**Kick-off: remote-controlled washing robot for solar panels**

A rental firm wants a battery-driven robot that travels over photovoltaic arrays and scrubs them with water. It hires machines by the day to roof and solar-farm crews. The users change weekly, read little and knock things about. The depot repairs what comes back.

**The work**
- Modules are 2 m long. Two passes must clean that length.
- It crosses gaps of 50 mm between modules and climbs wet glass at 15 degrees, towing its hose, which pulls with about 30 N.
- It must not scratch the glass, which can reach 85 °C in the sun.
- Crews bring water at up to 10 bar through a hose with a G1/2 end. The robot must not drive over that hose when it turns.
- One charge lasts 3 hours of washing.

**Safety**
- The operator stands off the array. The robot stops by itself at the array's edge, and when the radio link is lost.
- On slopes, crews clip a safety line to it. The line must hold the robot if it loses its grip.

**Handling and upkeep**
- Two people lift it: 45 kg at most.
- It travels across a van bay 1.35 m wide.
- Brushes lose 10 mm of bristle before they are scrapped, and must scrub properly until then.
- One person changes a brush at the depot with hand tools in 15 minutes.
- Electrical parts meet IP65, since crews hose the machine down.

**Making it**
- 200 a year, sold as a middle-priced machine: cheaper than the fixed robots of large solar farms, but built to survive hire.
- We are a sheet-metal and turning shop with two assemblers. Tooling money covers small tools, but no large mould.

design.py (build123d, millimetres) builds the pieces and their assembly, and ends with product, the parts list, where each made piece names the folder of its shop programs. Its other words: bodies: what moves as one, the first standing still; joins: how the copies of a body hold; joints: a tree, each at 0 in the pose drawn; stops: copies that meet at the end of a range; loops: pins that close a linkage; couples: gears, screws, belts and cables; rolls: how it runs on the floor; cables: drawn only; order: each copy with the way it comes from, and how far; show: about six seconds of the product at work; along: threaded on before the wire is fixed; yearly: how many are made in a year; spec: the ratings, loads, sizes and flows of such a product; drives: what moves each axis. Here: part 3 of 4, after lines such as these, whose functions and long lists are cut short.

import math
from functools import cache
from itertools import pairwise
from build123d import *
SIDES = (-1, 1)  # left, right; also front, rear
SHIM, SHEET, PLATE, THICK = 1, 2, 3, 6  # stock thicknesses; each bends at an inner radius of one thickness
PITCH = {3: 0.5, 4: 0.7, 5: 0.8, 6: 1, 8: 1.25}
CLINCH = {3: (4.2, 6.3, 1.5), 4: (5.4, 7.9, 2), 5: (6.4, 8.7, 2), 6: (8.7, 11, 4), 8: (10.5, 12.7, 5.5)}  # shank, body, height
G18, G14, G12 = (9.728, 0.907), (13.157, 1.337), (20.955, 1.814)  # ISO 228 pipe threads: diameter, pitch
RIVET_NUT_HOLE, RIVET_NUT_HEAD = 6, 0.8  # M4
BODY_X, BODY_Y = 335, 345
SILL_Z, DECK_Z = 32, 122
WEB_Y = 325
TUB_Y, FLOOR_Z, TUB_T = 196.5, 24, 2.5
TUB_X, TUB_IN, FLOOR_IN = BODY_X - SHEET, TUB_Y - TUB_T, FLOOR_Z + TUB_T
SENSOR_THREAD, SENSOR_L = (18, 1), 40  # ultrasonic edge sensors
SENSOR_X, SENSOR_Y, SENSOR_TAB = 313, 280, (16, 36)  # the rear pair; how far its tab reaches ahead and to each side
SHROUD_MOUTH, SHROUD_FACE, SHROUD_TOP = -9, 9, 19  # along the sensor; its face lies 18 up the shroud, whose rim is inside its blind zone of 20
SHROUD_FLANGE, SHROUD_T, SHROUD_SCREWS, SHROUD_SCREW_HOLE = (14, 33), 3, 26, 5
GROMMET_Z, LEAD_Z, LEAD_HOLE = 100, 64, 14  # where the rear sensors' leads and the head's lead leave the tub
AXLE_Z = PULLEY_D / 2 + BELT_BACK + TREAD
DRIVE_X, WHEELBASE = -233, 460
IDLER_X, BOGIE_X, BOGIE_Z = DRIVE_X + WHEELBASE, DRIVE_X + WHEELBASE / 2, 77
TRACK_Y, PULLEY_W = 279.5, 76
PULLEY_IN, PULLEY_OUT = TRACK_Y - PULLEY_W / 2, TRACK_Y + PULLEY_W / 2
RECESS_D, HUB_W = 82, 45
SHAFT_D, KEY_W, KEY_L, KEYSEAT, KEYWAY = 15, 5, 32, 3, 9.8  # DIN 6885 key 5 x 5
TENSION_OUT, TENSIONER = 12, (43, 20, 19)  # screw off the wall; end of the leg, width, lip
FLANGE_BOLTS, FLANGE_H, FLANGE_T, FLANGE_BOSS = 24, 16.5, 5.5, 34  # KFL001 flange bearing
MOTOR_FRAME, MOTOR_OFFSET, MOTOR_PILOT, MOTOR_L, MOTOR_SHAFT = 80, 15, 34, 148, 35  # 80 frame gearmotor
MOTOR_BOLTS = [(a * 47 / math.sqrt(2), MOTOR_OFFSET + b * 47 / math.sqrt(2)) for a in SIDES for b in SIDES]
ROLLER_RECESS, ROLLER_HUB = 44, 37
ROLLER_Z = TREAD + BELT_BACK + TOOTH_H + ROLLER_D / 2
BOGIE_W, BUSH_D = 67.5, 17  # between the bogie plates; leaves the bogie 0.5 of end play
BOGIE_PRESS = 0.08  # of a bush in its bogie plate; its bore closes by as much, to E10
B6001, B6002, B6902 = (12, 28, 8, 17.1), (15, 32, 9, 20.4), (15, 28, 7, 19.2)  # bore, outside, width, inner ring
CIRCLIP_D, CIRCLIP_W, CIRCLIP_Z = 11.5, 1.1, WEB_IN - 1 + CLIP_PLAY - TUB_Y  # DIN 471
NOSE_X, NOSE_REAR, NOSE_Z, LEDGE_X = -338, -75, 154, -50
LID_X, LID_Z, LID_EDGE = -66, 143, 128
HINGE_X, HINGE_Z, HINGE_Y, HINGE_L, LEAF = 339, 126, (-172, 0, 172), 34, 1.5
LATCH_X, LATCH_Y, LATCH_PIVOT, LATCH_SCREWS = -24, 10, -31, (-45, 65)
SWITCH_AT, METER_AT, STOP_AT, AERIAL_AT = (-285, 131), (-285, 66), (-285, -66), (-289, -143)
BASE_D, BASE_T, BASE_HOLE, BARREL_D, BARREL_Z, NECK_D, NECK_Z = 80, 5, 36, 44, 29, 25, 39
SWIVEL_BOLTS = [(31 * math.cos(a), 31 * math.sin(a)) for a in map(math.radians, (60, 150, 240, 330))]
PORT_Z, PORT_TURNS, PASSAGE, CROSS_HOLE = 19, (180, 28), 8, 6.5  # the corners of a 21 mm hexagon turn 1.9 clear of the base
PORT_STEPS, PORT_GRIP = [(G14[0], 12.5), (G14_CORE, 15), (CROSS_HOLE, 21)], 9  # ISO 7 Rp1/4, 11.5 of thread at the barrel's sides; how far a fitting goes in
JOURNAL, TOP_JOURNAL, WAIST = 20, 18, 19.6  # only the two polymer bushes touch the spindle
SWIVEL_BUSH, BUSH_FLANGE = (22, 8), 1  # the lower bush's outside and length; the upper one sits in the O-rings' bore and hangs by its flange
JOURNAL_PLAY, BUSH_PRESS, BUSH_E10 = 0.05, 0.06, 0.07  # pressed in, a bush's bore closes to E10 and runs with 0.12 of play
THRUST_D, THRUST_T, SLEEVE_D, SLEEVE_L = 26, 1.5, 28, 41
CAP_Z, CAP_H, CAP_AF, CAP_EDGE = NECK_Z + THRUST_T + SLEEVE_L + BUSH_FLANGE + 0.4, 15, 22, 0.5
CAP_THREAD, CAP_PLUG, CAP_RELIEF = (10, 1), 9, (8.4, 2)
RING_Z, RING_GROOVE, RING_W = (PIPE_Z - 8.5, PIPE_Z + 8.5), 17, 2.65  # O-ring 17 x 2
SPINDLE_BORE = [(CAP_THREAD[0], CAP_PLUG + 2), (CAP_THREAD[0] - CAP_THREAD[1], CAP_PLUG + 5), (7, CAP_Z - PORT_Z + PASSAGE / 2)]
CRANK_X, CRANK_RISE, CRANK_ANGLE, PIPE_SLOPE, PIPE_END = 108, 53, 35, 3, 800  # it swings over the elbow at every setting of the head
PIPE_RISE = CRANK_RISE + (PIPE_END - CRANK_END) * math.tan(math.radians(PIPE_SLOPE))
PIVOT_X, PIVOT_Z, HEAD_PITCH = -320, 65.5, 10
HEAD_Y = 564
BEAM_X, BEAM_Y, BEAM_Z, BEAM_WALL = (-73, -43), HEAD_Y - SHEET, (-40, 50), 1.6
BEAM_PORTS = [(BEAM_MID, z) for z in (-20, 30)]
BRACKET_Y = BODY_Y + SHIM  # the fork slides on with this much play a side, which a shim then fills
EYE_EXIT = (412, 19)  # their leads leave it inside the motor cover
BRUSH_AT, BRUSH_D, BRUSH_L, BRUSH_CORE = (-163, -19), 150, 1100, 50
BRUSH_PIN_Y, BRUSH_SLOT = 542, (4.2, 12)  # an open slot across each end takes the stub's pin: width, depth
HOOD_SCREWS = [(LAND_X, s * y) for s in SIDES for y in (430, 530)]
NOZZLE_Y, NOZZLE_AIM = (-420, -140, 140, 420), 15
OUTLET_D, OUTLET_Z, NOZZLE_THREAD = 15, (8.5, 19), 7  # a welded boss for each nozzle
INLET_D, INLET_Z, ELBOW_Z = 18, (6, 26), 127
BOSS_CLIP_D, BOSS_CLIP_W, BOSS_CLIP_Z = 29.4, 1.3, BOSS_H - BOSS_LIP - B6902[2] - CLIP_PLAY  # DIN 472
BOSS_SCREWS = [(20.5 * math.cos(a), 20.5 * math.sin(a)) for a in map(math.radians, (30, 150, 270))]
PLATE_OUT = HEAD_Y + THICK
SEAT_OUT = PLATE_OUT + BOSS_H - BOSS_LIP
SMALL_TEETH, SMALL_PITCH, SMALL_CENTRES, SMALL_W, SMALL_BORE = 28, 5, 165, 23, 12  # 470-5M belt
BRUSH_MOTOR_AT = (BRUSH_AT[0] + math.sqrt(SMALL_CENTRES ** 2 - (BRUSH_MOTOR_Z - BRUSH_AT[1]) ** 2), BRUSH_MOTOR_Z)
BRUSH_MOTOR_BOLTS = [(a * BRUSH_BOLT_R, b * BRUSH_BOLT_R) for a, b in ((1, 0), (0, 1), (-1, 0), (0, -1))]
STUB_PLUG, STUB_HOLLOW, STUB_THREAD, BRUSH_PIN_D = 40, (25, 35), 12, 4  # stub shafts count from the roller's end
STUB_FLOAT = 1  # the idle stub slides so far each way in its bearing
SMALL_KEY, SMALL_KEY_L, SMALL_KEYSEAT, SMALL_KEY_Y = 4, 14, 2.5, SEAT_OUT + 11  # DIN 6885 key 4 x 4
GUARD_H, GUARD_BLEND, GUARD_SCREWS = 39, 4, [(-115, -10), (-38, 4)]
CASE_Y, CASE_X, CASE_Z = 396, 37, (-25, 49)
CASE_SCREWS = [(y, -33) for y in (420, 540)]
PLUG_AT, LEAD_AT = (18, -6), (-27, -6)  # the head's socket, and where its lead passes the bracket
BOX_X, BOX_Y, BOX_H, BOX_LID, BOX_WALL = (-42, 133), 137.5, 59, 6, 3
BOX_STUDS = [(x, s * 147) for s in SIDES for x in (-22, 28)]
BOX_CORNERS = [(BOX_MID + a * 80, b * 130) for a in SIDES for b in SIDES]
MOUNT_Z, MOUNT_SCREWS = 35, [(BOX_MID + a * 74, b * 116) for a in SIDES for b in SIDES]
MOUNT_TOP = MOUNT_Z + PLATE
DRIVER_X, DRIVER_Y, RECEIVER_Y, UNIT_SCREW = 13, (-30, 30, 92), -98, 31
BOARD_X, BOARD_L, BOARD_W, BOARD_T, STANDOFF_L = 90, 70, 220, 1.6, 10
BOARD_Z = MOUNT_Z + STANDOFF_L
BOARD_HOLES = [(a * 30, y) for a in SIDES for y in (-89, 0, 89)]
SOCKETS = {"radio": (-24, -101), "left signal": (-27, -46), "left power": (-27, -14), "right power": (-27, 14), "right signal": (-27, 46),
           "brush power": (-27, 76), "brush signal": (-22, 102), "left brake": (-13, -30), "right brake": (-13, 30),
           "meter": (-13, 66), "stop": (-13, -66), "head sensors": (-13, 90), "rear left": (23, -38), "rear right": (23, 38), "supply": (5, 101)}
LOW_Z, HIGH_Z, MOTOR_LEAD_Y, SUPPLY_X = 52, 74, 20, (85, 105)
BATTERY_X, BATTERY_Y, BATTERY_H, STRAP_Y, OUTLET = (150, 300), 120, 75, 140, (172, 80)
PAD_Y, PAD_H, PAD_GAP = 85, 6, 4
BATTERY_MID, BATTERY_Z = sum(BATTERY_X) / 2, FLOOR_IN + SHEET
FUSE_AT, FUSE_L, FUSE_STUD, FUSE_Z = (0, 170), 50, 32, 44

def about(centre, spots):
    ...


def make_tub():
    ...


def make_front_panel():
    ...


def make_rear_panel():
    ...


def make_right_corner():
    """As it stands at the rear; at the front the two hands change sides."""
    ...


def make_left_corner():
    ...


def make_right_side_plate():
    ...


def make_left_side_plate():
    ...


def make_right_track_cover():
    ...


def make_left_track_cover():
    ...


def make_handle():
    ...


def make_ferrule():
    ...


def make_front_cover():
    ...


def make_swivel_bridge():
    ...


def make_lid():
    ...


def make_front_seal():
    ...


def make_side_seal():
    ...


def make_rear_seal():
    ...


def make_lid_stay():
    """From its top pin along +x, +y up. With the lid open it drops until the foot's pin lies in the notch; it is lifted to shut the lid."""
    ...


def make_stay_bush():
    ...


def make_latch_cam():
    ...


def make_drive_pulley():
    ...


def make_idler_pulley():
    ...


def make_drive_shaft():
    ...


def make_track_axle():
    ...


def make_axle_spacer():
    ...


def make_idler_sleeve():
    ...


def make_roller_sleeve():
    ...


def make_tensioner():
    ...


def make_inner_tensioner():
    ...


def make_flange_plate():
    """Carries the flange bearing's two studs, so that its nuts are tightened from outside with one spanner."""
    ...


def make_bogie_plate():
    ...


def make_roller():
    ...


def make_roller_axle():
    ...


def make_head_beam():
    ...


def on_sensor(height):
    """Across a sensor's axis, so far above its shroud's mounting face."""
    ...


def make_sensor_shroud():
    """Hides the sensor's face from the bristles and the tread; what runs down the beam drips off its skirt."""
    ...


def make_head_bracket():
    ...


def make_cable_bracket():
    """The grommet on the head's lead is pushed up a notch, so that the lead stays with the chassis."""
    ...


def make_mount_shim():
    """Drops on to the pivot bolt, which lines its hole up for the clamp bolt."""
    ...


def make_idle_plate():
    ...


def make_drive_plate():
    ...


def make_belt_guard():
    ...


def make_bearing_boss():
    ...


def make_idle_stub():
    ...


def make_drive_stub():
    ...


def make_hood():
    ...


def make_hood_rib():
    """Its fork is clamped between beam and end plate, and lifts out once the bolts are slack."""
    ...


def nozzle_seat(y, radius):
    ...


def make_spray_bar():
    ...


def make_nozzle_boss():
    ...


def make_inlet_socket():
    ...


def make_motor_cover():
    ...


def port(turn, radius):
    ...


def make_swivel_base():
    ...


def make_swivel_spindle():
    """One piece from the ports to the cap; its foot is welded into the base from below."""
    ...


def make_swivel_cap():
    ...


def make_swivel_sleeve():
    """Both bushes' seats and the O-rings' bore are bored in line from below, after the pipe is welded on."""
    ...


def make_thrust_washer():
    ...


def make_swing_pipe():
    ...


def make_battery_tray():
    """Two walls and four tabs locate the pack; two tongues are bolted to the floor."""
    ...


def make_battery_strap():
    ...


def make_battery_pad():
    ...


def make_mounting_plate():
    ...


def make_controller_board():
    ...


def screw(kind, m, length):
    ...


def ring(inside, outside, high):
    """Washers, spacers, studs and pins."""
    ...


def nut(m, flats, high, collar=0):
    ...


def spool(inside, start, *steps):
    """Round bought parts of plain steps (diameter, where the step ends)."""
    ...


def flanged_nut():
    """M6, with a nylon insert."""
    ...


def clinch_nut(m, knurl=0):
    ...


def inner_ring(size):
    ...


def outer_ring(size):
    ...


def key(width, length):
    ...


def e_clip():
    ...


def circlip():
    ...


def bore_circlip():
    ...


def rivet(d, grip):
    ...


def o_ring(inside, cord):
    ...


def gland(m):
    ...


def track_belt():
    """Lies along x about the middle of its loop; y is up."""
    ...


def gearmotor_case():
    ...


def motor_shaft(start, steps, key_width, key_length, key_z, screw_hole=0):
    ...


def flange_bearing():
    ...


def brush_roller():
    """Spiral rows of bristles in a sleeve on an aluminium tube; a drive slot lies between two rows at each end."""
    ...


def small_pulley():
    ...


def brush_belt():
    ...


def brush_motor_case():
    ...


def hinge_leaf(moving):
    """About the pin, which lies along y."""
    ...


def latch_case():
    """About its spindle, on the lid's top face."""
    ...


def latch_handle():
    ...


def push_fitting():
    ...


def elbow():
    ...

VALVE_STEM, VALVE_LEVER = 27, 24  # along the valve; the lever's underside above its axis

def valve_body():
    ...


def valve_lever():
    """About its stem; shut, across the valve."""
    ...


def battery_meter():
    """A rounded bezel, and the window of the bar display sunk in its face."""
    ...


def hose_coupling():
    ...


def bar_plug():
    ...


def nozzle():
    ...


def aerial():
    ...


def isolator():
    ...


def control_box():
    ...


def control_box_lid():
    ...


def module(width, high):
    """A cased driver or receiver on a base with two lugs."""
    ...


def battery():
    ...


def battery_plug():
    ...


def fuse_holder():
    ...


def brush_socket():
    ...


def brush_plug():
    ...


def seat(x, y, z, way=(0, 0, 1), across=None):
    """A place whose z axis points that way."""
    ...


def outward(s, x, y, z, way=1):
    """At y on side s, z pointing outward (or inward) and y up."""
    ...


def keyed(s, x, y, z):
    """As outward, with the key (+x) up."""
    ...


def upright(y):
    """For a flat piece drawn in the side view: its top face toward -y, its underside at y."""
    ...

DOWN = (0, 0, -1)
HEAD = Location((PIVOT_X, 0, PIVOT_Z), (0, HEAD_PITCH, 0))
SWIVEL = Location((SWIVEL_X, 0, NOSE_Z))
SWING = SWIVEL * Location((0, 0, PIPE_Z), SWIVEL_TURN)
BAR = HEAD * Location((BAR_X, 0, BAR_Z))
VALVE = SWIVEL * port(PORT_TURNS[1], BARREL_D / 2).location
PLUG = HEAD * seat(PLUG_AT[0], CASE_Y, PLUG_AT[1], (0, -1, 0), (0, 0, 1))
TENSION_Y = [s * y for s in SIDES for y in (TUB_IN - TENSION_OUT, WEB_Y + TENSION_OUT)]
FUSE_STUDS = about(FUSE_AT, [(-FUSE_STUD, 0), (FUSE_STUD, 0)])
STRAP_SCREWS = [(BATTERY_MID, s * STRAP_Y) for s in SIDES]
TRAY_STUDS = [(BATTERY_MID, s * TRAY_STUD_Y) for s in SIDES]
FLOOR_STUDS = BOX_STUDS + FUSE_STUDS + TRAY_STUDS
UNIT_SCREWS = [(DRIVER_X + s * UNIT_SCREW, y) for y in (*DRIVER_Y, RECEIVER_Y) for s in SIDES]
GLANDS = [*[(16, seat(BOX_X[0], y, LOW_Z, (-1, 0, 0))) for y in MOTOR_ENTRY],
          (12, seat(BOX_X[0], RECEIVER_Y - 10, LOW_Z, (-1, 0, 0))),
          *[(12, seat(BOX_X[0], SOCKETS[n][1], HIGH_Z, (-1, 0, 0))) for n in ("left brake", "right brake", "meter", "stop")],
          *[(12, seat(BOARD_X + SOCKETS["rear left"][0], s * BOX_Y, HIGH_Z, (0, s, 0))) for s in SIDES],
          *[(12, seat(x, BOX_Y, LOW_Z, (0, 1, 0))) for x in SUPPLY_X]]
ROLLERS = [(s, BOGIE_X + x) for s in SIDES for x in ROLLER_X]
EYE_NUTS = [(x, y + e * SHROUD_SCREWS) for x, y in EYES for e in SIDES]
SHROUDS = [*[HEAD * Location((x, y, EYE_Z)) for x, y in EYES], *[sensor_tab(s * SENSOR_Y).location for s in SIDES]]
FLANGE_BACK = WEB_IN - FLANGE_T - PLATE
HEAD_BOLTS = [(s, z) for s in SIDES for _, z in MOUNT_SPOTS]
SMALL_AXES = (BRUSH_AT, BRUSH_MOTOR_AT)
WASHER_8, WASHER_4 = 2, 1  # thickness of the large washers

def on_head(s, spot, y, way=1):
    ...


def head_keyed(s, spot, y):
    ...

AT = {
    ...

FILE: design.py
    "Shaft circlip": [outward(s, DRIVE_X, TUB_Y + CIRCLIP_Z, AXLE_Z) for s in SIDES],
    "Flange plate": [outward(s, DRIVE_X, FLANGE_BACK, AXLE_Z) for s in SIDES],
    "Flange stud": [outward(s, DRIVE_X + e * FLANGE_BOLTS, FLANGE_BACK, AXLE_Z) for s in SIDES for e in SIDES],
    "Flange nut": [outward(s, DRIVE_X + e * FLANGE_BOLTS, WEB_Y, AXLE_Z) for s in SIDES for e in SIDES],
    "Idler pulley": [keyed(s, IDLER_X, TRACK_Y, AXLE_Z) for s in SIDES],
    "Idler bearing": [outward(s, IDLER_X, TRACK_Y + e * HUB_W / 2, AXLE_Z, -e) for s in SIDES for e in SIDES],
    "Idler sleeve": [outward(s, IDLER_X, TRACK_Y + e * HUB_W / 2, AXLE_Z, e) for s in SIDES for e in SIDES],
    "Track axle": [outward(s, x, TUB_Y, z) for s in SIDES for x, z in ((BOGIE_X, BOGIE_Z), (IDLER_X, AXLE_Z))],
    "Axle spacer": [outward(s, x, PULLEY_OUT, z) for s in SIDES for x, z in ((BOGIE_X, BOGIE_Z), (IDLER_X, AXLE_Z))],
    "Inner axle screw": [outward(s, x, y, z, -1) for s in SIDES for x, y, z in ((BOGIE_X, TUB_IN, BOGIE_Z), (IDLER_X, TUB_IN - PLATE, AXLE_Z))],
    "Outer axle screw": [outward(s, x, WEB_Y + off, z) for s in SIDES for x, off, z in ((BOGIE_X, WASHER_8, BOGIE_Z), (IDLER_X, PLATE, AXLE_Z))],
    "Pivot washer": [outward(s, BOGIE_X, WEB_Y, BOGIE_Z) for s in SIDES],
    "Tensioner": [seat(IDLER_X, s * WEB_Y, AXLE_Z, (0, s, 0)) for s in SIDES], "Inner tensioner": [seat(IDLER_X, s * TUB_IN, AXLE_Z, (0, -s, 0)) for s in SIDES],
    "Tension screw": [seat(BODY_X, y, AXLE_Z, (1, 0, 0)) for y in TENSION_Y],
    "Tension nut": [seat(IDLER_X + TENSIONER[0] - PLATE, y, AXLE_Z, (-1, 0, 0), (0, 0, 1)) for y in TENSION_Y],
    "Bogie plate": [outward(s, BOGIE_X, TRACK_Y + e * BOGIE_W / 2, BOGIE_Z, e) for s in SIDES for e in SIDES],
    "Bogie bush": [outward(s, BOGIE_X, TRACK_Y + e * (BOGIE_W / 2 + PLATE), BOGIE_Z, e) for s in SIDES for e in SIDES],
    "Roller": [outward(s, x, TRACK_Y, ROLLER_Z) for s, x in ROLLERS],
    "Roller axle": [outward(s, x, TRACK_Y, ROLLER_Z) for s, x in ROLLERS],
    "Roller bearing": [outward(s, x, TRACK_Y + e * ROLLER_HUB / 2, ROLLER_Z, -e) for s, x in ROLLERS for e in SIDES],
    "Roller sleeve": [outward(s, x, TRACK_Y + e * ROLLER_HUB / 2, ROLLER_Z, e) for s, x in ROLLERS for e in SIDES],
    "Roller screw": [outward(s, x, TRACK_Y + e * (BOGIE_W / 2 + PLATE), ROLLER_Z, e) for s, x in ROLLERS for e in SIDES],
    "Track belt": [outward(s, BOGIE_X, TRACK_Y, AXLE_Z) for s in SIDES],

    "Head beam": [HEAD], "Hood": [HEAD], "Motor cover": [HEAD], "Spray bar": [BAR], "Inlet socket": [BAR],
    "Head bracket": [HEAD * upright(-BRACKET_Y)], "Cable bracket": [HEAD * upright(BRACKET_Y + THICK)],
    "Mount shim": [outward(s, PIVOT_X, BODY_Y, PIVOT_Z) for s in SIDES],
    "Mount washer": [outward(s, PIVOT_X, BRACKET_Y + THICK, z) for s, z in HEAD_BOLTS],
    "Mount bolt": [outward(s, PIVOT_X, BRACKET_Y + THICK + WASHER_8, z) for s, z in HEAD_BOLTS],
    "Idle plate": [HEAD * upright(-HEAD_Y)], "Drive plate": [HEAD * upright(PLATE_OUT)], "Belt guard": [HEAD * upright(PLATE_OUT)],
    "Beam washer": [on_head(s, p, PLATE_OUT) for s in SIDES for p in BEAM_PORTS],
    "Beam bolt": [on_head(s, p, PLATE_OUT + 1.6) for s in SIDES for p in BEAM_PORTS],
    "Bearing boss": [on_head(s, BRUSH_AT, PLATE_OUT) for s in SIDES],
    "Boss screw": [on_head(s, p, HEAD_Y, -1) for s in SIDES for p in about(BRUSH_AT, BOSS_SCREWS)],
    "Brush bearing": [on_head(s, BRUSH_AT, SEAT_OUT, -1) for s in SIDES],
    "Boss circlip": [on_head(s, BRUSH_AT, PLATE_OUT + BOSS_CLIP_Z, -1) for s in SIDES],
    "Brush roller": [head_keyed(1, BRUSH_AT, 0)],
    "Idle stub": [head_keyed(-1, BRUSH_AT, BRUSH_L / 2)], "Drive stub": [head_keyed(1, BRUSH_AT, BRUSH_L / 2)],
    "Brush pin": [HEAD * seat(BRUSH_AT[0], s * BRUSH_PIN_Y, BRUSH_AT[1] - 24) for s in SIDES],
    "Stub washer": [on_head(-1, BRUSH_AT, SEAT_OUT + STUB_FLOAT)], "Stub bolt": [on_head(-1, BRUSH_AT, SEAT_OUT + STUB_FLOAT + 1.6)],
    "Brush key": [head_keyed(1, (BRUSH_AT[0], BRUSH_AT[1] + SMALL_BORE / 2 - SMALL_KEYSEAT), SMALL_KEY_Y)],
    "Brush pulley": [head_keyed(1, p, SEAT_OUT) for p in SMALL_AXES],
    "Pulley washer": [on_head(1, p, SEAT_OUT + SMALL_W) for p in SMALL_AXES],
    "Pulley screw": [on_head(1, p, SEAT_OUT + SMALL_W + WASHER_4) for p in SMALL_AXES],
    "Brush belt": [HEAD * upright(SEAT_OUT + 1.5 + SMALL_W / 2)],
    "Brush gearmotor": [on_head(1, BRUSH_MOTOR_AT, HEAD_Y)], "Brush gearmotor shaft": [head_keyed(1, BRUSH_MOTOR_AT, HEAD_Y)],
    "Brush motor washer": [on_head(1, p, PLATE_OUT) for p in about(BRUSH_MOTOR_AT, BRUSH_MOTOR_BOLTS)],
    "Brush motor screw": [on_head(1, p, PLATE_OUT + 1) for p in about(BRUSH_MOTOR_AT, BRUSH_MOTOR_BOLTS)],
    "Guard screw": [on_head(1, p, PLATE_OUT + GUARD_H) for p in GUARD_SCREWS],
    "Rivet nut": [*[HEAD * seat(BEAM_X[1], y, z, (1, 0, 0)) for y, z in CASE_SCREWS], *[HEAD * seat(x, y, BEAM_Z[0], DOWN) for x, y in EYE_NUTS]],
    "Motor cover screw": [HEAD * seat(BEAM_X[1] + RIVET_NUT_HEAD + SHEET, y, z, (1, 0, 0)) for y, z in CASE_SCREWS],
    "Bracket grommet": [on_head(1, LEAD_AT, BRACKET_Y)],
    "Hood rib": [HEAD * upright(y) for y in (SHEET - HEAD_Y, HEAD_Y)],
    "Hood screw": [HEAD * seat(x, y, BEAM_Z[1] + SHEET) for x, y in HOOD_SCREWS],
    "Bar plug": [BAR * outward(s, 0, HEAD_Y, 0) for s in SIDES],
    "Nozzle boss": [BAR * nozzle_seat(y, 0).location for y in NOZZLE_Y], "Nozzle": [BAR * nozzle_seat(y, OUTLET_Z[1]).location for y in NOZZLE_Y],
    "Elbow": [BAR * Location((0, 0, INLET_Z[1]))],

    "Swivel base": [SWIVEL], "Swivel spindle": [SWIVEL], "Swivel cap": [SWIVEL * Location((0, 0, CAP_Z))], "Swivel sleeve": [SWING], "Swing pipe": [SWING],
    "Swivel bush": [SWING * Location((0, 0, -SLEEVE_L / 2))], "Flanged bush": [SWING * Location((0, 0, SLEEVE_L / 2))],
    "Thrust washer": [SWIVEL * Location((0, 0, NECK_Z))],
    "Swivel O-ring": [SWIVEL * Location((0, 0, z)) for z in RING_Z],
    "Swivel bolt": [SWIVEL * seat(x, y, BASE_T) for x, y in SWIVEL_BOLTS],
    "Swivel nut": [SWIVEL * seat(x, y, -SHEET - PLATE, DOWN) for x, y in SWIVEL_BOLTS],
    "Push fitting": [SWIVEL * port(PORT_TURNS[0], BARREL_D / 2).location],
    "Valve": [VALVE], "Valve lever": [SWIVEL * Location((0, 0, PORT_Z), PORT_TURNS[1]) * Location((BARREL_D / 2 + VALVE_STEM, 0, 0))],
    "Hose coupling": [SWING * Location((PIPE_END, 0, PIPE_RISE), (0, -PIPE_SLOPE, 0)) * seat(0, 0, 0, (1, 0, 0))],

    "Floor stud": [seat(x, y, FLOOR_Z) for x, y in FLOOR_STUDS],
    "Floor nut": [*[seat(x, y, FLOOR_IN + BOX_WALL) for x, y in BOX_STUDS + FUSE_STUDS], *[seat(x, y, BATTERY_Z) for x, y in TRAY_STUDS]],
    "Control box": [Location()], "Control box lid": [Location((0, 0, FLOOR_IN + BOX_H))],
    "Box screw": [seat(x, y, FLOOR_IN + BOX_H + BOX_LID) for x, y in BOX_CORNERS],
    "Large gland": [at for m, at in GLANDS if m == 16], "Small gland": [at for m, at in GLANDS if m == 12],
    "Mounting plate": [Location((0, 0, MOUNT_Z))], "Plate screw": [seat(x, y, MOUNT_TOP) for x, y in MOUNT_SCREWS],
    "Motor driver": [Location((DRIVER_X, y, MOUNT_TOP)) for y in DRIVER_Y], "Radio receiver": [Location((DRIVER_X, RECEIVER_Y, MOUNT_TOP))],
    "Driver screw": [seat(x, y, MOUNT_TOP + 3) for x, y in UNIT_SCREWS],
    "Standoff": [seat(BOARD_X + x, y, MOUNT_Z) for x, y in BOARD_HOLES],
    "Controller board": [Location((BOARD_X, 0, BOARD_Z))], "Board screw": [seat(BOARD_X + x, y, BOARD_Z + BOARD_T) for x, y in BOARD_HOLES],
    "Battery tray": [Location((BATTERY_MID, 0, FLOOR_IN))], "Battery": [Location((BATTERY_MID, 0, BATTERY_Z))],
    "Battery strap": [Location((BATTERY_MID, 0, BATTERY_Z))], "Battery pad": [Location((BATTERY_MID, s * PAD_Y, BATTERY_Z + BATTERY_H + PAD_GAP - PAD_H)) for s in SIDES],
    "Strap nut": [seat(x, y, FLOOR_Z, DOWN) for x, y in STRAP_SCREWS], "Strap screw": [seat(x, y, BATTERY_Z + SHEET) for x, y in STRAP_SCREWS],
    "Battery plug": [outward(1, OUTLET[0], BATTERY_Y, OUTLET[1])], "Fuse holder": [Location((*FUSE_AT, FLOOR_IN))],
    "Sensor shroud": [at * on_sensor(0).location for at in SHROUDS], "Edge sensor": [at * on_sensor(SHROUD_FACE).location for at in SHROUDS],
    "Shroud screw": [at * seat(0, s * SHROUD_SCREWS, -SHROUD_T, DOWN) for at in SHROUDS for s in SIDES],
    "Shroud nut": [at * seat(0, s * SHROUD_SCREWS, SHEET) for at in SHROUDS[2:] for s in SIDES],
    "Grommet": [outward(s, SENSOR_X, TUB_IN, GROMMET_Z) for s in SIDES],
    "Lead grommet": [seat(-TUB_X, 0, LEAD_Z, (-1, 0, 0)), HEAD * seat(BEAM_X[1] - SHEET, *EYE_EXIT, (1, 0, 0))],
    "Brush socket": [PLUG], "Brush plug": [PLUG], "Socket nut": [on_head(1, PLUG_AT, CASE_Y + SHEET)],
    "Isolator": [Location((*SWITCH_AT, NOSE_Z))], "Isolator nut": [Location((*SWITCH_AT, NOSE_Z))],
    "Battery meter": [Location((*METER_AT, NOSE_Z))], "Meter nut": [seat(*METER_AT, NOSE_Z - SHEET, DOWN)],
    "Stop button": [Location((*STOP_AT, NOSE_Z))], "Stop nut": [seat(*STOP_AT, NOSE_Z - SHEET, DOWN)],
    "Aerial nut": [seat(*AERIAL_AT, NOSE_Z - SHEET, DOWN)], "Aerial": [Location((*AERIAL_AT, NOSE_Z))],
}
for bearing in ("Idler bearing", "Roller bearing", "Brush bearing"):
    AT[bearing + " ring"] = AT[bearing]

# Standard screws: standard, thread, length
SCREWS = {"Handle screw": ("ISO4762", 5, 12), "Corner screw": ("ISO4017", 5, 35), "Deck screw": ("ISO7380", 4, 8), "Blanking screw": ("ISO7380", 8, 8),
          "Bridge screw": ("ISO7380", 5, 10), "Cover screw": ("ISO7380", 3, 6), "Latch screw": ("ISO7380", 4, 6), "Cam screw": ("ISO7380", 5, 10),
          "Stay screw": ("ISO7380", 4, 20), "Gearmotor screw": ("ISO4762", 5, 12), "Hinge screw": ("ISO7380", 3, 6), "Inner axle screw": ("ISO7380", 8, 20),
          "Outer axle screw": ("ISO4762", 8, 20), "Tension screw": ("ISO4762", 6, 80), "Roller screw": ("ISO7380", 6, 12), "Mount bolt": ("ISO4017", 8, 20),
          "Beam bolt": ("ISO4017", 8, 25), "Boss screw": ("ISO7380", 4, 12), "Stub bolt": ("ISO4017", 6, 12), "Pulley screw": ("ISO7380", 4, 10),
          "Brush motor screw": ("ISO4017", 5, 16), "Motor cover screw": ("ISO7380", 4, 12), "Guard screw": ("ISO4762", 4, 45), "Hood screw": ("ISO7380", 5, 10), "Swivel bolt": ("ISO4762", 6, 16),
          "Shroud screw": ("ISO7380", 4, 12), "Box screw": ("ISO4762", 4, 16), "Plate screw": ("ISO7380", 4, 8), "Driver screw": ("ISO7380", 3, 6), "Board screw": ("ISO7380", 3, 6)}


def copies(name, part=None):
    part = part or screw(*SCREWS[name])
    return [at * part for at in AT[name]]


if __name__ == "__main__":
    assembly = Compound(children=[
        *copies("Tub", make_tub()),  # Tub
        *copies("Front panel", make_front_panel()),  # Front panel
        *copies("Rear panel", make_rear_panel()),  # Rear panel
        *copies("Left side plate", make_left_side_plate()),  # Left side plate
        *copies("Right side plate", make_right_side_plate()),  # Right side plate
        *copies("Left corner", make_left_corner()),  # Left corner
        *copies("Right corner", make_right_corner()),  # Right corner
        *copies("Left track cover", make_left_track_cover()),  # Left track cover
        *copies("Right track cover", make_right_track_cover()),  # Right track cover
        *copies("Front cover", make_front_cover()),  # Front cover
        *copies("Swivel bridge", make_swivel_bridge()),  # Swivel bridge
        *copies("Lid", make_lid()),  # Lid
        *copies("Handle", make_handle()),  # Handle
        *copies("Ferrule", make_ferrule()),  # Ferrule
        *copies("Handle screw"),  # Handle screw
        *copies("Panel stud", ring(0, 5, 12)),  # Panel stud
        *copies("Panel nut", nut(5, 8, 4.7, 1.5)),  # Panel nut
        *copies("Corner screw"),  # Corner screw
        *copies("Corner nut", clinch_nut(5)),  # Corner nut
        *copies("Deck screw"),  # Deck screw
        *copies("Deck nut", clinch_nut(4)),  # Deck nut

        *copies("Mount nut", clinch_nut(8, knurl=0.1)),  # Mount nut
        *copies("Blanking screw"),  # Blanking screw
        *copies("Bridge nut", clinch_nut(5)),  # Bridge nut
        *copies("Bridge screw"),  # Bridge screw
        *copies("Cover screw"),  # Cover screw
        *copies("Front seal", make_front_seal()),  # Front seal
        *copies("Side seal", make_side_seal()),  # Side seal
        *copies("Rear seal", make_rear_seal()),  # Rear seal
        *copies("Hinge leaf", hinge_leaf(False)),  # Hinge leaf
        *copies("Hinge flap", hinge_leaf(True)),  # Hinge flap
        *copies("Hinge rivet", rivet(3, SHEET + LEAF)),  # Hinge rivet
        *copies("Hinge screw"),  # Hinge screw
        *copies("Hinge nut", clinch_nut(3)),  # Hinge nut
        *copies("Latch case", latch_case()),  # Latch case
        *copies("Latch handle", latch_handle()),  # Latch handle
        *copies("Latch cam", make_latch_cam()),  # Latch cam
        *copies("Latch screw"),  # Latch screw
        *copies("Cam washer", ring(5.3, 15, 1.2)),  # Cam washer
        *copies("Cam screw"),  # Cam screw
        *copies("Lid stay", make_lid_stay()),  # Lid stay
        *copies("Stay bush", make_stay_bush()),  # Stay bush
        *copies("Stay washer", ring(4.3, 9, 0.8)),  # Stay washer
        *copies("Stay nut", nut(4, 7, 3.2, 1.8)),  # Stay nut
        *copies("Stay screw"),  # Stay screw
        *copies("Track gearmotor", gearmotor_case()),  # Track gearmotor
        *copies("Track gearmotor shaft", motor_shaft(-21.9, [(SHAFT_D, MOTOR_SHAFT)], KEY_W, 25, 20)),  # Track gearmotor shaft
        *copies("Gearmotor screw"),  # Gearmotor screw
        *copies("Drive shaft", make_drive_shaft()),  # Drive shaft
        *copies("Set screw", spool(0, -6, (5, 0))),  # Set screw
        *copies("Drive key", key(KEY_W, KEY_L)),  # Drive key
        *copies("Drive pulley", make_drive_pulley()),  # Drive pulley
        *copies("Pulley clip", e_clip()),  # Pulley clip
        *copies("Flange bearing", flange_bearing()),  # Flange bearing
        *copies("Flange bearing ring", ring(12, 18, FLANGE_H - 1)),  # Flange bearing ring
        *copies("Shaft circlip", circlip()),  # Shaft circlip
        *copies("Flange plate", make_flange_plate()),  # Flange plate
        *copies("Flange stud", ring(0, 6, 20)),  # Flange stud
        *copies("Flange nut", flanged_nut()),  # Flange nut
        *copies("Idler pulley", make_idler_pulley()),  # Idler pulley
        *copies("Idler bearing", outer_ring(B6002)),  # Idler bearing
        *copies("Idler bearing ring", inner_ring(B6002)),  # Idler bearing ring
        *copies("Idler sleeve", make_idler_sleeve()),  # Idler sleeve
        *copies("Track axle", make_track_axle()),  # Track axle
        *copies("Axle spacer", make_axle_spacer()),  # Axle spacer
        *copies("Inner axle screw"),  # Inner axle screw
        *copies("Outer axle screw"),  # Outer axle screw
        *copies("Pivot washer", ring(8.4, 24, WASHER_8)),  # Pivot washer
        *copies("Tensioner", make_tensioner()),  # Tensioner
        *copies("Inner tensioner", make_inner_tensioner()),  # Inner tensioner
        *copies("Tension screw"),  # Tension screw
        *copies("Tension nut", nut(6, 10, 5.2, 1.8)),  # Tension nut
        *copies("Bogie plate", make_bogie_plate()),  # Bogie plate
        *copies("Bogie bush", spool(SHAFT_D + BUSH_E10 + BOGIE_PRESS, -PLATE, (BUSH_D + BOGIE_PRESS, 0), (23, 1))),  # Bogie bush
        *copies("Roller", make_roller()),  # Roller
        *copies("Roller axle", make_roller_axle()),  # Roller axle
        *copies("Roller bearing", outer_ring(B6001)),  # Roller bearing
        *copies("Roller bearing ring", inner_ring(B6001)),  # Roller bearing ring
        *copies("Roller sleeve", make_roller_sleeve()),  # Roller sleeve
        *copies("Roller screw"),  # Roller screw
        *copies("Track belt", track_belt()),  # Track belt
        *copies("Head beam", make_head_beam()),  # Head beam
        *copies("Head bracket", make_head_bracket()),  # Head bracket
        *copies("Cable bracket", make_cable_bracket()),  # Cable bracket
        *copies("Mount shim", make_mount_shim()),  # Mount shim
        *copies("Mount washer", ring(8.4, 20, WASHER_8)),  # Mount washer
        *copies("Mount bolt"),  # Mount bolt
        *copies("Idle plate", make_idle_plate()),  # Idle plate
        *copies("Drive plate", make_drive_plate()),  # Drive plate
        *copies("Beam washer", ring(8.4, 16, 1.6)),  # Beam washer
        *copies("Beam bolt"),  # Beam bolt
        *copies("Bearing boss", make_bearing_boss()),  # Bearing boss
        *copies("Boss screw"),  # Boss screw
        *copies("Brush bearing", outer_ring(B6902)),  # Brush bearing
        *copies("Brush bearing ring", inner_ring(B6902)),  # Brush bearing ring
        *copies("Boss circlip", bore_circlip()),  # Boss circlip
        *copies("Brush roller", brush_roller()),  # Brush roller
        *copies("Idle stub", make_idle_stub()),  # Idle stub
        *copies("Drive stub", make_drive_stub()),  # Drive stub
        *copies("Brush pin", ring(2.4, BRUSH_PIN_D, 48)),  # Brush pin
        *copies("Stub washer", ring(6.4, 18, 1.6)),  # Stub washer
        *copies("Stub bolt"),  # Stub bolt
        *copies("Brush key", key(SMALL_KEY, SMALL_KEY_L)),  # Brush key
        *copies("Brush pulley", small_pulley()),  # Brush pulley
        *copies("Pulley washer", ring(4.3, 16, WASHER_4)),  # Pulley washer
        *copies("Pulley screw"),  # Pulley screw
        *copies("Brush belt", brush_belt()),  # Brush belt
        *copies("Brush gearmotor", brush_motor_case()),  # Brush gearmotor
        *copies("Brush gearmotor shaft", motor_shaft(-19.9, [(17, SEAT_OUT - HEAD_Y), (SMALL_BORE, SEAT_OUT + SMALL_W - 0.2 - HEAD_Y)], SMALL_KEY, SMALL_KEY_L, SMALL_KEY_Y - HEAD_Y, 4)),  # Brush gearmotor shaft
        *copies("Brush motor washer", ring(5.3, 10, 1)),  # Brush motor washer
        *copies("Brush motor screw"),  # Brush motor screw
        *copies("Belt guard", make_belt_guard()),  # Belt guard
        *copies("Guard screw"),  # Guard screw
        *copies("Motor cover", make_motor_cover()),  # Motor cover
        *copies("Rivet nut", spool(4, -10, (RIVET_NUT_HOLE + 0.08, 0), (9, RIVET_NUT_HEAD))),  # Rivet nut
        *copies("Motor cover screw"),  # Motor cover screw
        *copies("Bracket grommet", spool(8, -1.5, (16, 0), (LEAD_HOLE, THICK), (18, THICK + 2))),  # Bracket grommet
        *copies("Hood", make_hood()),  # Hood
        *copies("Hood rib", make_hood_rib()),  # Hood rib
        *copies("Hood screw"),  # Hood screw
        *copies("Spray bar", make_spray_bar()),  # Spray bar
        *copies("Inlet socket", make_inlet_socket()),  # Inlet socket
        *copies("Nozzle boss", make_nozzle_boss()),  # Nozzle boss
        *copies("Bar plug", bar_plug()),  # Bar plug
        *copies("Nozzle", nozzle()),  # Nozzle
        *copies("Elbow", elbow()),  # Elbow
        *copies("Swivel base", make_swivel_base()),  # Swivel base
        *copies("Swivel spindle", make_swivel_spindle()),  # Swivel spindle
        *copies("Swivel cap", make_swivel_cap()),  # Swivel cap
        *copies("Swivel sleeve", make_swivel_sleeve()),  # Swivel sleeve
        *copies("Swivel bush", ring(JOURNAL + BUSH_E10 + BUSH_PRESS, SWIVEL_BUSH[0] + BUSH_PRESS, SWIVEL_BUSH[1])),  # Swivel bush
        *copies("Flanged bush", spool(TOP_JOURNAL + BUSH_E10 + BUSH_PRESS, -SWIVEL_BUSH[1], (JOURNAL + BUSH_PRESS, 0), (THRUST_D, BUSH_FLANGE))),  # Flanged bush
        *copies("Swing pipe", make_swing_pipe()),  # Swing pipe
        *copies("Thrust washer", make_thrust_washer()),  # Thrust washer
        *copies("Swivel O-ring", o_ring(RING_GROOVE, 2)),  # Swivel O-ring
        *copies("Swivel bolt"),  # Swivel bolt
        *copies("Swivel nut", clinch_nut(6)),  # Swivel nut
        *copies("Push fitting", push_fitting()),  # Push fitting
        *copies("Valve", valve_body()),  # Valve
        *copies("Valve lever", valve_lever()),  # Valve lever
        *copies("Hose coupling", hose_coupling()),  # Hose coupling
        *copies("Floor stud", ring(0, 5, 16)),  # Floor stud
        *copies("Floor nut", nut(5, 8, 4.7, 1.5)),  # Floor nut
        *copies("Control box", control_box()),  # Control box
        *copies("Control box lid", control_box_lid()),  # Control box lid
        *copies("Box screw"),  # Box screw
        *copies("Large gland", gland(16)),  # Large gland
        *copies("Small gland", gland(12)),  # Small gland
        *copies("Mounting plate", make_mounting_plate()),  # Mounting plate
        *copies("Plate screw"),  # Plate screw
        *copies("Motor driver", module(55, 22)),  # Motor driver
        *copies("Radio receiver", module(36, 22)),  # Radio receiver
        *copies("Driver screw"),  # Driver screw
        *copies("Standoff", ring(3, 4.2, STANDOFF_L)),  # Standoff
        *copies("Controller board", make_controller_board()),  # Controller board
        *copies("Board screw"),  # Board screw
        *copies("Battery tray", make_battery_tray()),  # Battery tray
        *copies("Battery", battery()),  # Battery
        *copies("Battery strap", make_battery_strap()),  # Battery strap
        *copies("Battery pad", make_battery_pad()),  # Battery pad
        *copies("Strap nut", clinch_nut(5)),  # Strap nut
        *copies("Strap screw", spool(0, -10, (5, 0), (10, 7.5), (20, 11.5))),  # Strap screw
        *copies("Battery plug", battery_plug()),  # Battery plug
        *copies("Fuse holder", fuse_holder()),  # Fuse holder
        *copies("Edge sensor", ring(0, SENSOR_THREAD[0], SENSOR_L)),  # Edge sensor
        *copies("Sensor shroud", make_sensor_shroud()),  # Sensor shroud
        *copies("Shroud screw"),  # Shroud screw
        *copies("Shroud nut", clinch_nut(4)),  # Shroud nut
        *copies("Grommet", spool(6, -1.5, (14, 0), (12, TUB_T), (16, TUB_T + 2))),  # Grommet
        *copies("Lead grommet", spool(9, -1.5, (16, 0), (LEAD_HOLE, SHEET), (18, SHEET + 2))),  # Lead grommet
        *copies("Brush socket", brush_socket()),  # Brush socket
        *copies("Brush plug", brush_plug()),  # Brush plug
        *copies("Socket nut", nut(20, 24, 5)),  # Socket nut
        *copies("Isolator", isolator()),  # Isolator
        *copies("Isolator nut", ring(22, 29, 5)),  # Isolator nut
        *copies("Battery meter", battery_meter()),  # Battery meter
        *copies("Meter nut", ring(28, 36, 6)),  # Meter nut
        *copies("Stop button", spool(0, -38, (22, 0), (30, 12), (40, 28))),  # Stop button
        *copies("Stop nut", ring(22, 29, 5)),  # Stop nut
        *copies("Aerial nut", nut(6, 10, 3.2)),  # Aerial nut
        *copies("Aerial", aerial()),  # Aerial
    ])


def every(*names):
    return [f"{name}-{k + 1}" for name in names for k in range(len(AT[name]))]


def share(k, parts, *names):
    """The k-th of so many equal shares of each piece's copies."""
    return [copy for name in names for copy in every(name)[k * len(AT[name]) // parts:(k + 1) * len(AT[name]) // parts]]


def place(copy):
    name, number = copy.rsplit("-", 1)
    return AT[name][int(number) - 1]


def xyz(v):
    return [round(c, 4) for c in v]


def spot(at, x=0, y=0, z=0):
    return xyz((at * Location((x, y, z))).position)


def heading(at, x=0, y=0, z=1):
    return xyz((at * Location((x, y, z))).position - at.position)


def put(names, way, travel):
    return {"put": names if isinstance(names, list) else [names], "from": list(way), "travel": travel}


def fit(names, travel, way=1, via=()):
    """Steps for copies that come in along their own axis; via: the moves that bring them there, from the place outward."""
    ways = {}
    for copy in names:
        ways.setdefault(tuple(heading(place(copy), z=way)), []).append(copy)
    return [{"put": some, "path": [[c * travel for c in w], *via]} if via else put(some, w, travel) for w, some in ways.items()]


def group(name, *steps):
    return {"group": name, "steps": list(steps)}


def first(name):
    return {"put": [name]}


def thread(male, size, start, end, x=0, y=0):
    return {"male": male, "d": size[0], "pitch": size[1], "from": [x, y, start], "to": [x, y, end]}


def tapped_holes(m, spots, start, end):
    return [thread(False, (m, PITCH[m]), start, end, x, y) for x, y in spots]


def run(d, *corners, body="chassis"):
    """Points along straight runs that are joined by bends of a little over three diameters."""
    corners = [Vector(*p) for p in corners]
    ways = [(b - a).normalized() for a, b in pairwise(corners)]
    points = [(corners[0], ways[0])]
    for corner, (a, b) in zip(corners[1:], pairwise(ways)):
        back = 3.15 * d * math.tan(math.radians(a.get_angle(b)) / 2)
        points += [(corner - a * back, a), (corner + b * back, b)]
    return [[body, xyz(p), xyz(w)] for p, w in (*points, (corners[-1], ways[-1]))]


def head_run(d, *corners):
    return run(d, *[spot(HEAD, *p) for p in corners], body="head")


def cable(d, *corners, finish="black rubber", way=run):
    return {"d": d, "finish": finish, "through": way(d, *corners)}


def on_board(name, z=BOARD_Z + BOARD_T):
    return BOARD_X + SOCKETS[name][0], SOCKETS[name][1], z


def down_to(name):
    return on_board(name, HIGH_Z), on_board(name)


def head_point(x, y, z, *way):
    return ["head", spot(HEAD, x, y, z), heading(HEAD, *way)]


GREY, YELLOW, STEEL, ALU, BRASS, BLACK = "#c3c4be paint", "#f7b916 paint", "stainless steel", "aluminium", "brass", "black plastic"
AL_SHEET, AL_BAR, AL_PROFILE, SS_BAR, SS_SHEET = "aluminium 5052-H32", "aluminium 6061-T6", "aluminium 6063-T6", "stainless steel 303", "stainless steel 304"
MADE = {
    **dict.fromkeys(("Tub", "Front panel", "Rear panel", "Left side plate", "Right side plate", "Left corner", "Right corner", "Left track cover", "Right track cover",
                     "Head bracket", "Cable bracket", "Idle plate", "Drive plate", "Motor cover", "Hood", "Hood rib"), (AL_SHEET, GREY)),
    **dict.fromkeys(("Front cover", "Lid"), (AL_SHEET, YELLOW)),
    **dict.fromkeys(("Swivel bridge", "Bogie plate", "Flange plate", "Mounting plate", "Battery tray", "Battery strap"), (AL_SHEET, ALU)),
    **dict.fromkeys(("Tensioner", "Inner tensioner", "Lid stay", "Latch cam", "Mount shim", "Handle", "Swivel base", "Swivel spindle", "Swivel sleeve", "Swing pipe"), (SS_SHEET, STEEL)),
    **dict.fromkeys(("Ferrule", "Drive shaft", "Track axle", "Roller axle", "Idle stub", "Drive stub"), (SS_BAR, STEEL)),
    **dict.fromkeys(("Head beam", "Spray bar"), (AL_PROFILE, GREY)),
    **dict.fromkeys(("Bearing boss", "Inlet socket", "Nozzle boss"), (AL_BAR, GREY)),
    **dict.fromkeys(("Axle spacer", "Idler sleeve", "Roller sleeve"), (AL_BAR, ALU)),
    **dict.fromkeys(("Drive pulley", "Idler pulley", "Roller"), (AL_BAR, "black anodised aluminium")),
    **dict.fromkeys(("Front seal", "Side seal", "Rear seal", "Battery pad"), ("foam", "black foam")),
    "Thrust washer": ("acetal (POM)", BLACK), "Stay bush": ("brass C360", BRASS), "Swivel cap": ("brass C360", "nickel"),
    "Belt guard": ("PA12", GREY), "Sensor shroud": ("PA6-GF30", BLACK), "Controller board": ("FR4", "green plastic"),
}
STANDARD = {
    **{name: f"{kind} M{m}x{length}" for name, (kind, m, length) in SCREWS.items()},
    "Panel stud": "STUD M5x12", "Floor stud": "STUD M5x16", "Standoff": "STANDOFF M3x10", "Deck nut": "CLINCH M4", "Bridge nut": "CLINCH M5", "Swivel nut": "CLINCH M6",
    "Panel nut": "ISO7040 M5", "Corner nut": "CLINCH M5", "Floor nut": "ISO7040 M5", "Flange stud": "STUD M6x20", "Strap nut": "CLINCH M5",
    "Shroud nut": "CLINCH M4", "Hinge nut": "CLINCH M3", "Aerial nut": "ISO4035 M6", "Set screw": "ISO4026 M5x6", "Pulley clip": "DIN6799 12", "Beam washer": "ISO7089 M8", "Hinge rivet": "RIVET 3x3.5",
    "Stay nut": "ISO10511 M4", "Stay washer": "ISO7089 M4", "Tension nut": "ISO7040 M6", "Brush motor washer": "ISO7089 M5", "Swivel O-ring": "ORING 17x2",
}
TRACK_MOTOR = "brushless geared motor 24 V 100 W 3000 rpm, 80 frame, 30:1, Hall sensors, spring-applied brake, IP65"
BRUSH_MOTOR = "brushless geared motor 24 V 150 W 3000 rpm, 60 frame, 6:1, Hall sensors, IP65"
HINGE, LATCH_UNIT = "butt hinge 34 x 33 x 1.5, stainless", "pop-up handle cabinet latch 122 x 28 with 8 mm square spindle"
VALVE_UNIT, FLANGE_UNIT, BOX_UNIT = "mini ball valve R1/4, 16 bar", "KFL001 two-bolt flange bearing, sealed", "die-cast enclosure 275 x 175 x 65 with gasket, IP66"
UNITS = {  # what is bought, material, finish, grams, threads
    "Track gearmotor": (TRACK_MOTOR, "aluminium", "black paint", 2400, tapped_holes(5, MOTOR_BOLTS, 0, -14)),
    "Track gearmotor shaft": (TRACK_MOTOR, "steel", "steel", 80),
    "Brush gearmotor": (BRUSH_MOTOR, "aluminium", "black paint", 1600, tapped_holes(5, BRUSH_MOTOR_BOLTS, 0, -10)),
    "Brush gearmotor shaft": (BRUSH_MOTOR, "steel", "steel", 100, tapped_holes(4, [(0, 0)], SEAT_OUT + SMALL_W - 0.2 - HEAD_Y, SEAT_OUT + SMALL_W - 12.2 - HEAD_Y)),
    "Track belt": ("timing belt TK10-K13 1220 x 75, steel cords, 7 mm zigzag tread of 40 Shore A rubber, friction on wet glass 0.5 or more", "rubber", "#b8401f rubber", 1080),
    "Brush belt": ("timing belt HTD 470-5M-15", "rubber", "black rubber", 28),
    "Brush pulley": ("timing pulley HTD 28-5M-15, bore 12 with keyway", "aluminium", ALU, 75),
    "Brush roller": ("roller brush 150 x 1100, nylon bristles in a sleeve on a 40 x 2.5 anodised aluminium tube, ends bored 36 H8 with drive slots", "nylon bristles", BLACK, 2400),
    "Flange bearing": (FLANGE_UNIT, "zinc", "zinc", 55), "Flange bearing ring": (FLANGE_UNIT, "stainless steel", STEEL, 17),
    "Shaft circlip": ("DIN 471 circlip 12 x 1", "stainless spring steel 301", STEEL, 0.5),
    "Boss circlip": ("DIN 472 circlip 28 x 1.2", "stainless spring steel 301", STEEL, 1.8),
    "Bogie bush": ("flanged polymer plain bush 15 x 17 x 4", "acetal", BLACK, 1), "Swivel bush": ("polymer plain bush 20 x 22 x 8, dry running", "acetal", BLACK, 1),
    # C3: the seat in the wheel or boss takes 0.012 of their radial play and leaves about 0.006
    **{name + part: (f"ball bearing {size}-2RS C3", "stainless steel", STEEL, weight)
       for name, size, rings in (("Idler bearing", 6002, (22, 8)), ("Roller bearing", 6001, (16, 6)), ("Brush bearing", 6902, (11, 5)))
       for part, weight in zip(("", " ring"), rings)},
    "Flanged bush": ("flanged polymer plain bush 18 x 20 x 9, dry running", "acetal", BLACK, 1),
    "Flange nut": ("DIN 6926 flanged lock nut M6 with nylon insert", "stainless steel", STEEL, 3.5, tapped_holes(6, [(0, 0)], 0, 8)),
    "Drive key": ("DIN 6885 parallel key 5 x 5 x 32", "stainless steel", STEEL, 6), "Brush key": ("DIN 6885 parallel key 4 x 4 x 14", "stainless steel", STEEL, 2),
    "Brush pin": ("ISO 8752 spring pin 4 x 48", "stainless steel", STEEL, 3),
    "Pivot washer": ("ISO 7093 large washer M8", "stainless steel", STEEL, 6), "Mount washer": ("washer 8.4 x 20 x 2", "stainless steel", STEEL, 4),
    "Stub washer": ("ISO 7093 large washer M6", "stainless steel", STEEL, 3), "Cam washer": ("ISO 7093 large washer M5", "stainless steel", STEEL, 1.5),
    "Pulley washer": ("washer 4.3 x 16 x 1", "stainless steel", STEEL, 1.5),
    "Rivet nut": ("blind rivet nut M4, flat head", "stainless steel", STEEL, 1.5, tapped_holes(4, [(0, 0)], RIVET_NUT_HEAD, -10)),
    "Mount nut": ("self-clinching nut M8", "stainless steel", STEEL, 4, tapped_holes(8, [(0, 0)], CLINCH[8][2], -0.9)),
    "Hinge leaf": (HINGE, "stainless steel", GREY, 13), "Hinge flap": (HINGE, "stainless steel", YELLOW, 7),
    "Latch case": (LATCH_UNIT, "zinc", "chrome", 130, tapped_holes(4, [(0, y - LATCH_PIVOT) for y in LATCH_SCREWS], 0, 4.5)),
    "Latch handle": (LATCH_UNIT, "zinc", "chrome", 45, tapped_holes(5, [(0, 0)], DECK_Z - LID_Z - PLATE + 0.2, DECK_Z - LID_Z - PLATE + 12)),
    "Push fitting": ("push-in fitting R1/4 for 12 mm hose, 19 across flats", "brass", BRASS, 35, [thread(True, G14, 0, -PORT_GRIP)]),
    "Elbow": ("swivel elbow R1/4 for 12 mm hose", "brass", BRASS, 60, [thread(True, G14, 0, -9)]),
    "Valve": (VALVE_UNIT, "brass", BRASS, 75, [thread(True, G14, 0, -PORT_GRIP)]), "Valve lever": (VALVE_UNIT, "stainless steel", "#14663a plastic", 25),
    "Hose coupling": ("compression coupling 20 mm tube to G1/2 female", "brass", BRASS, 150),
    "Bar plug": ("DIN 908 screw plug G1/2", "aluminium", GREY, 16, [thread(True, G12, 0, -12)]),
    "Nozzle": ("flat fan nozzle R1/8, 110 degrees, 1 l/min at 3 bar, plastic", "acetal", BLACK, 2, [thread(True, G18, 0, -NOZZLE_THREAD)]),
    "Control box": (BOX_UNIT, "aluminium", ALU, 760, [*tapped_holes(4, BOX_CORNERS, FLOOR_IN + BOX_H, FLOOR_IN + BOX_H - 12), *tapped_holes(4, MOUNT_SCREWS, MOUNT_Z, MOUNT_Z - 6.5),
                                                     *[{"male": False, "d": m, "pitch": 1.5, "from": spot(at), "to": spot(at, z=-BOX_WALL)} for m, at in GLANDS]]),
    "Control box lid": (BOX_UNIT, "aluminium", ALU, 330),
    "Motor driver": ("brushless motor driver 12 to 48 V, 10 A, 20 A peak, with current limit and 24 V enable input", "aluminium", "black paint", 110),
    "Radio receiver": ("radio control receiver 433 MHz 5 V with 5 A fail-safe stop contact, sold with its hand transmitter and stop button", "ABS", BLACK, 45),
    "Battery": ("lithium battery pack 25.2 V 32 Ah, 40 A, with protection board and thermistor, IP65", "ABS", "#27415f plastic", 4750),
    "Strap screw": ("DIN 464 knurled thumb screw M5 x 10", "stainless steel", STEEL, 16, [thread(True, (5, PITCH[5]), 0, -10)]),
    "Battery plug": ("keyed two-pole battery plug, 40 A, IP67", "PA6", BLACK, 25), "Fuse holder": ("fuse holder with 30 A fuse, IP65", "PA6", BLACK, 45),
    "Edge sensor": ("ultrasonic distance sensor M18, 20 to 150 mm, 32 ms, 10 to 30 V, PNP window output, IP67", "brass", "nickel", 35, [thread(True, SENSOR_THREAD, 0, SENSOR_L)]),
    "Grommet": ("grommet for a 12 mm hole", "rubber EPDM", "black rubber", 1), "Bracket grommet": ("grommet for a 14 mm hole in 6 mm plate", "rubber EPDM", "black rubber", 2),
    "Lead grommet": ("grommet for a 14 mm hole in 2 mm sheet", "rubber EPDM", "black rubber", 1),
    "Brush socket": ("panel socket M20, 3 x 20 A and 9 signal poles, IP67", "PA6", BLACK, 14, [thread(True, (20, 1), 0, -10), thread(True, (16, 1), 3, 9)]),
    "Brush plug": ("keyed angled plug, 3 x 20 A and 9 signal poles, IP67", "PA6", BLACK, 20, [thread(False, (16, 1), 3.2, 9)]),
    "Socket nut": ("lock nut M20 x 1", "PA6", BLACK, 2, [thread(False, (20, 1), 0, 5)]),
    "Isolator": ("key isolator switch 48 V 50 A, IP66", "PA6", "chrome", 70, [thread(True, (22, 1), -SHEET, 8)]),
    "Isolator nut": ("bezel nut M22 x 1", "brass", "chrome", 10, [thread(False, (22, 1), 0, 5)]),
    "Battery meter": ("round battery meter 12 to 48 V with warning lamp, IP66", "ABS", BLACK, 25, [thread(True, (28, 1.5), 0, -20)]),
    "Meter nut": ("ring nut M28 x 1.5", "PA6", BLACK, 3, [thread(False, (28, 1.5), 0, 6)]),
    "Stop button": ("latching stop button for a 22 mm hole, red mushroom head, break contact for 2 A at 30 V DC, IP65", "PA6", "red plastic", 40, [thread(True, (22, 1), 0, -20)]),
    "Stop nut": ("ring nut M22 x 1", "PA6", BLACK, 3, [thread(False, (22, 1), 0, 5)]),
    "Aerial": ("hinged panel aerial 433 MHz with coaxial lead", "TPE", BLACK, 12, [thread(True, (6, 1), 0, -12)]),
}
pieces = {name: {"folder": name.lower().replace(" ", "_"), "material": material, "finish": finish} for name, (material, finish) in MADE.items()}
pieces |= {name: {"bought": bought, "material": "stainless steel", "finish": STEEL} for name, bought in STANDARD.items()}
pieces |= {name: {"bought": f"GLAND M{m}", "finish": BLACK} for name, m in (("Large gland", 16), ("Small gland", 12))}
pieces |= {name: dict(zip(("bought", "material", "finish", "grams", "threads"), unit)) for name, unit in UNITS.items()}
pieces["Swivel O-ring"] |= {"material": "rubber NBR", "finish": "black rubber"}
pieces["Shaft circlip"]["flexible"] = pieces["Boss circlip"]["flexible"] = True
pieces["Blanking screw"]["finish"] = pieces["Deck screw"]["finish"] = GREY
pieces["Swivel spindle"]["threads"] = [thread(False, CAP_THREAD, CAP_Z, CAP_Z - SPINDLE_BORE[0][1])]
pieces["Swivel cap"]["threads"] = [thread(True, CAP_THREAD, -CAP_PLUG, -CAP_RELIEF[1])]

bodies, joints, couples, drives = {"chassis": ["Tub-1"]}, [], [], []
CORNER_COPIES = ("Right corner-1", "Left corner-1", "Left corner-2", "Right corner-2")  # front left, front right, rear left, rear right
joins = [[copy, host, "press"] for name, hosts in (
    ("Bogie bush", every("Bogie plate")), ("Idler bearing", every("Idler pulley")), ("Roller bearing", every("Roller")), ("Brush bearing", every("Bearing boss")),
    ("Flange bearing ring", every("Drive shaft")), ("Swivel bush", ("Swivel sleeve-1",)), ("Flanged bush", ("Swivel sleeve-1",)),
    ("Brush pin", every("Idle stub", "Drive stub")),
    # Self-clinching parts lock by the metal that flows into their undercut, rivet nuts by their bulge, the plug by its bayonet ring
    ("Panel stud", ("Front panel-1", "Rear panel-1")), ("Deck nut", ("Front panel-1", "Rear panel-1")), ("Mount nut", CORNER_COPIES),
    ("Corner nut", ("Left side plate-1", "Right side plate-1")), ("Floor stud", ("Tub-1",)), ("Bridge nut", ("Tub-1",)), ("Strap nut", ("Tub-1",)),
    ("Hinge nut", ("Rear panel-1",)), ("Shroud nut", ("Rear panel-1",)), ("Flange stud", every("Flange plate")), ("Swivel nut", ("Swivel bridge-1",)), ("Standoff", ("Mounting plate-1",)),
    ("Rivet nut", ("Head beam-1",)), ("Battery plug", ("Battery-1",)))
    for k, host in enumerate(hosts) for copy in share(k, len(hosts), name)]
joins += [*[[copy, host, "glue"] for copy, host in zip(every("Front seal", "Side seal", "Rear seal", "Battery pad"),
                                                       ("Front cover-1", *every("Left track cover", "Right track cover"), "Rear panel-1", "Battery strap-1", "Battery strap-1"))],
          # Medium thread locker, which a key undoes; the screws of motors, axles and head get it too, and pipe threads a sealant
          *[[copy, host, "glue"] for copy, host in zip(every("Stub bolt", "Pulley screw", "Set screw", "Swivel cap", "Edge sensor"),
                                                       every("Idle stub", "Drive stub", "Brush gearmotor shaft", "Drive shaft", "Swivel spindle", "Sensor shroud"))],
          ["Hose coupling-1", "Swing pipe-1", "crimp"],  # its nut drives a cutting ring into the pipe
          # TIG welds
          ["Swivel spindle-1", "Swivel base-1", "weld"], *[[copy, "Spray bar-1", "weld"] for copy in every("Nozzle boss")],
          ["Swing pipe-1", "Swivel sleeve-1", "weld"], ["Head bracket-1", "Head beam-1", "weld"], ["Cable bracket-1", "Head beam-1", "weld"],
          ["Hood rib-1", "Hood-1", "weld"], ["Hood rib-2", "Hood-1", "weld"], ["Spray bar-1", "Hood-1", "weld"], ["Inlet socket-1", "Spray bar-1", "weld"]]


def hinge(name, on, moves, members, at, axis, **more):
    bodies[moves] = members
    joints.append({"name": name, "type": "hinge", "on": on, "moves": moves, "at": list(at), "axis": list(axis), **more})


FORWARD = (0, -1, 0)  # a wheel that turns this way rolls toward -x
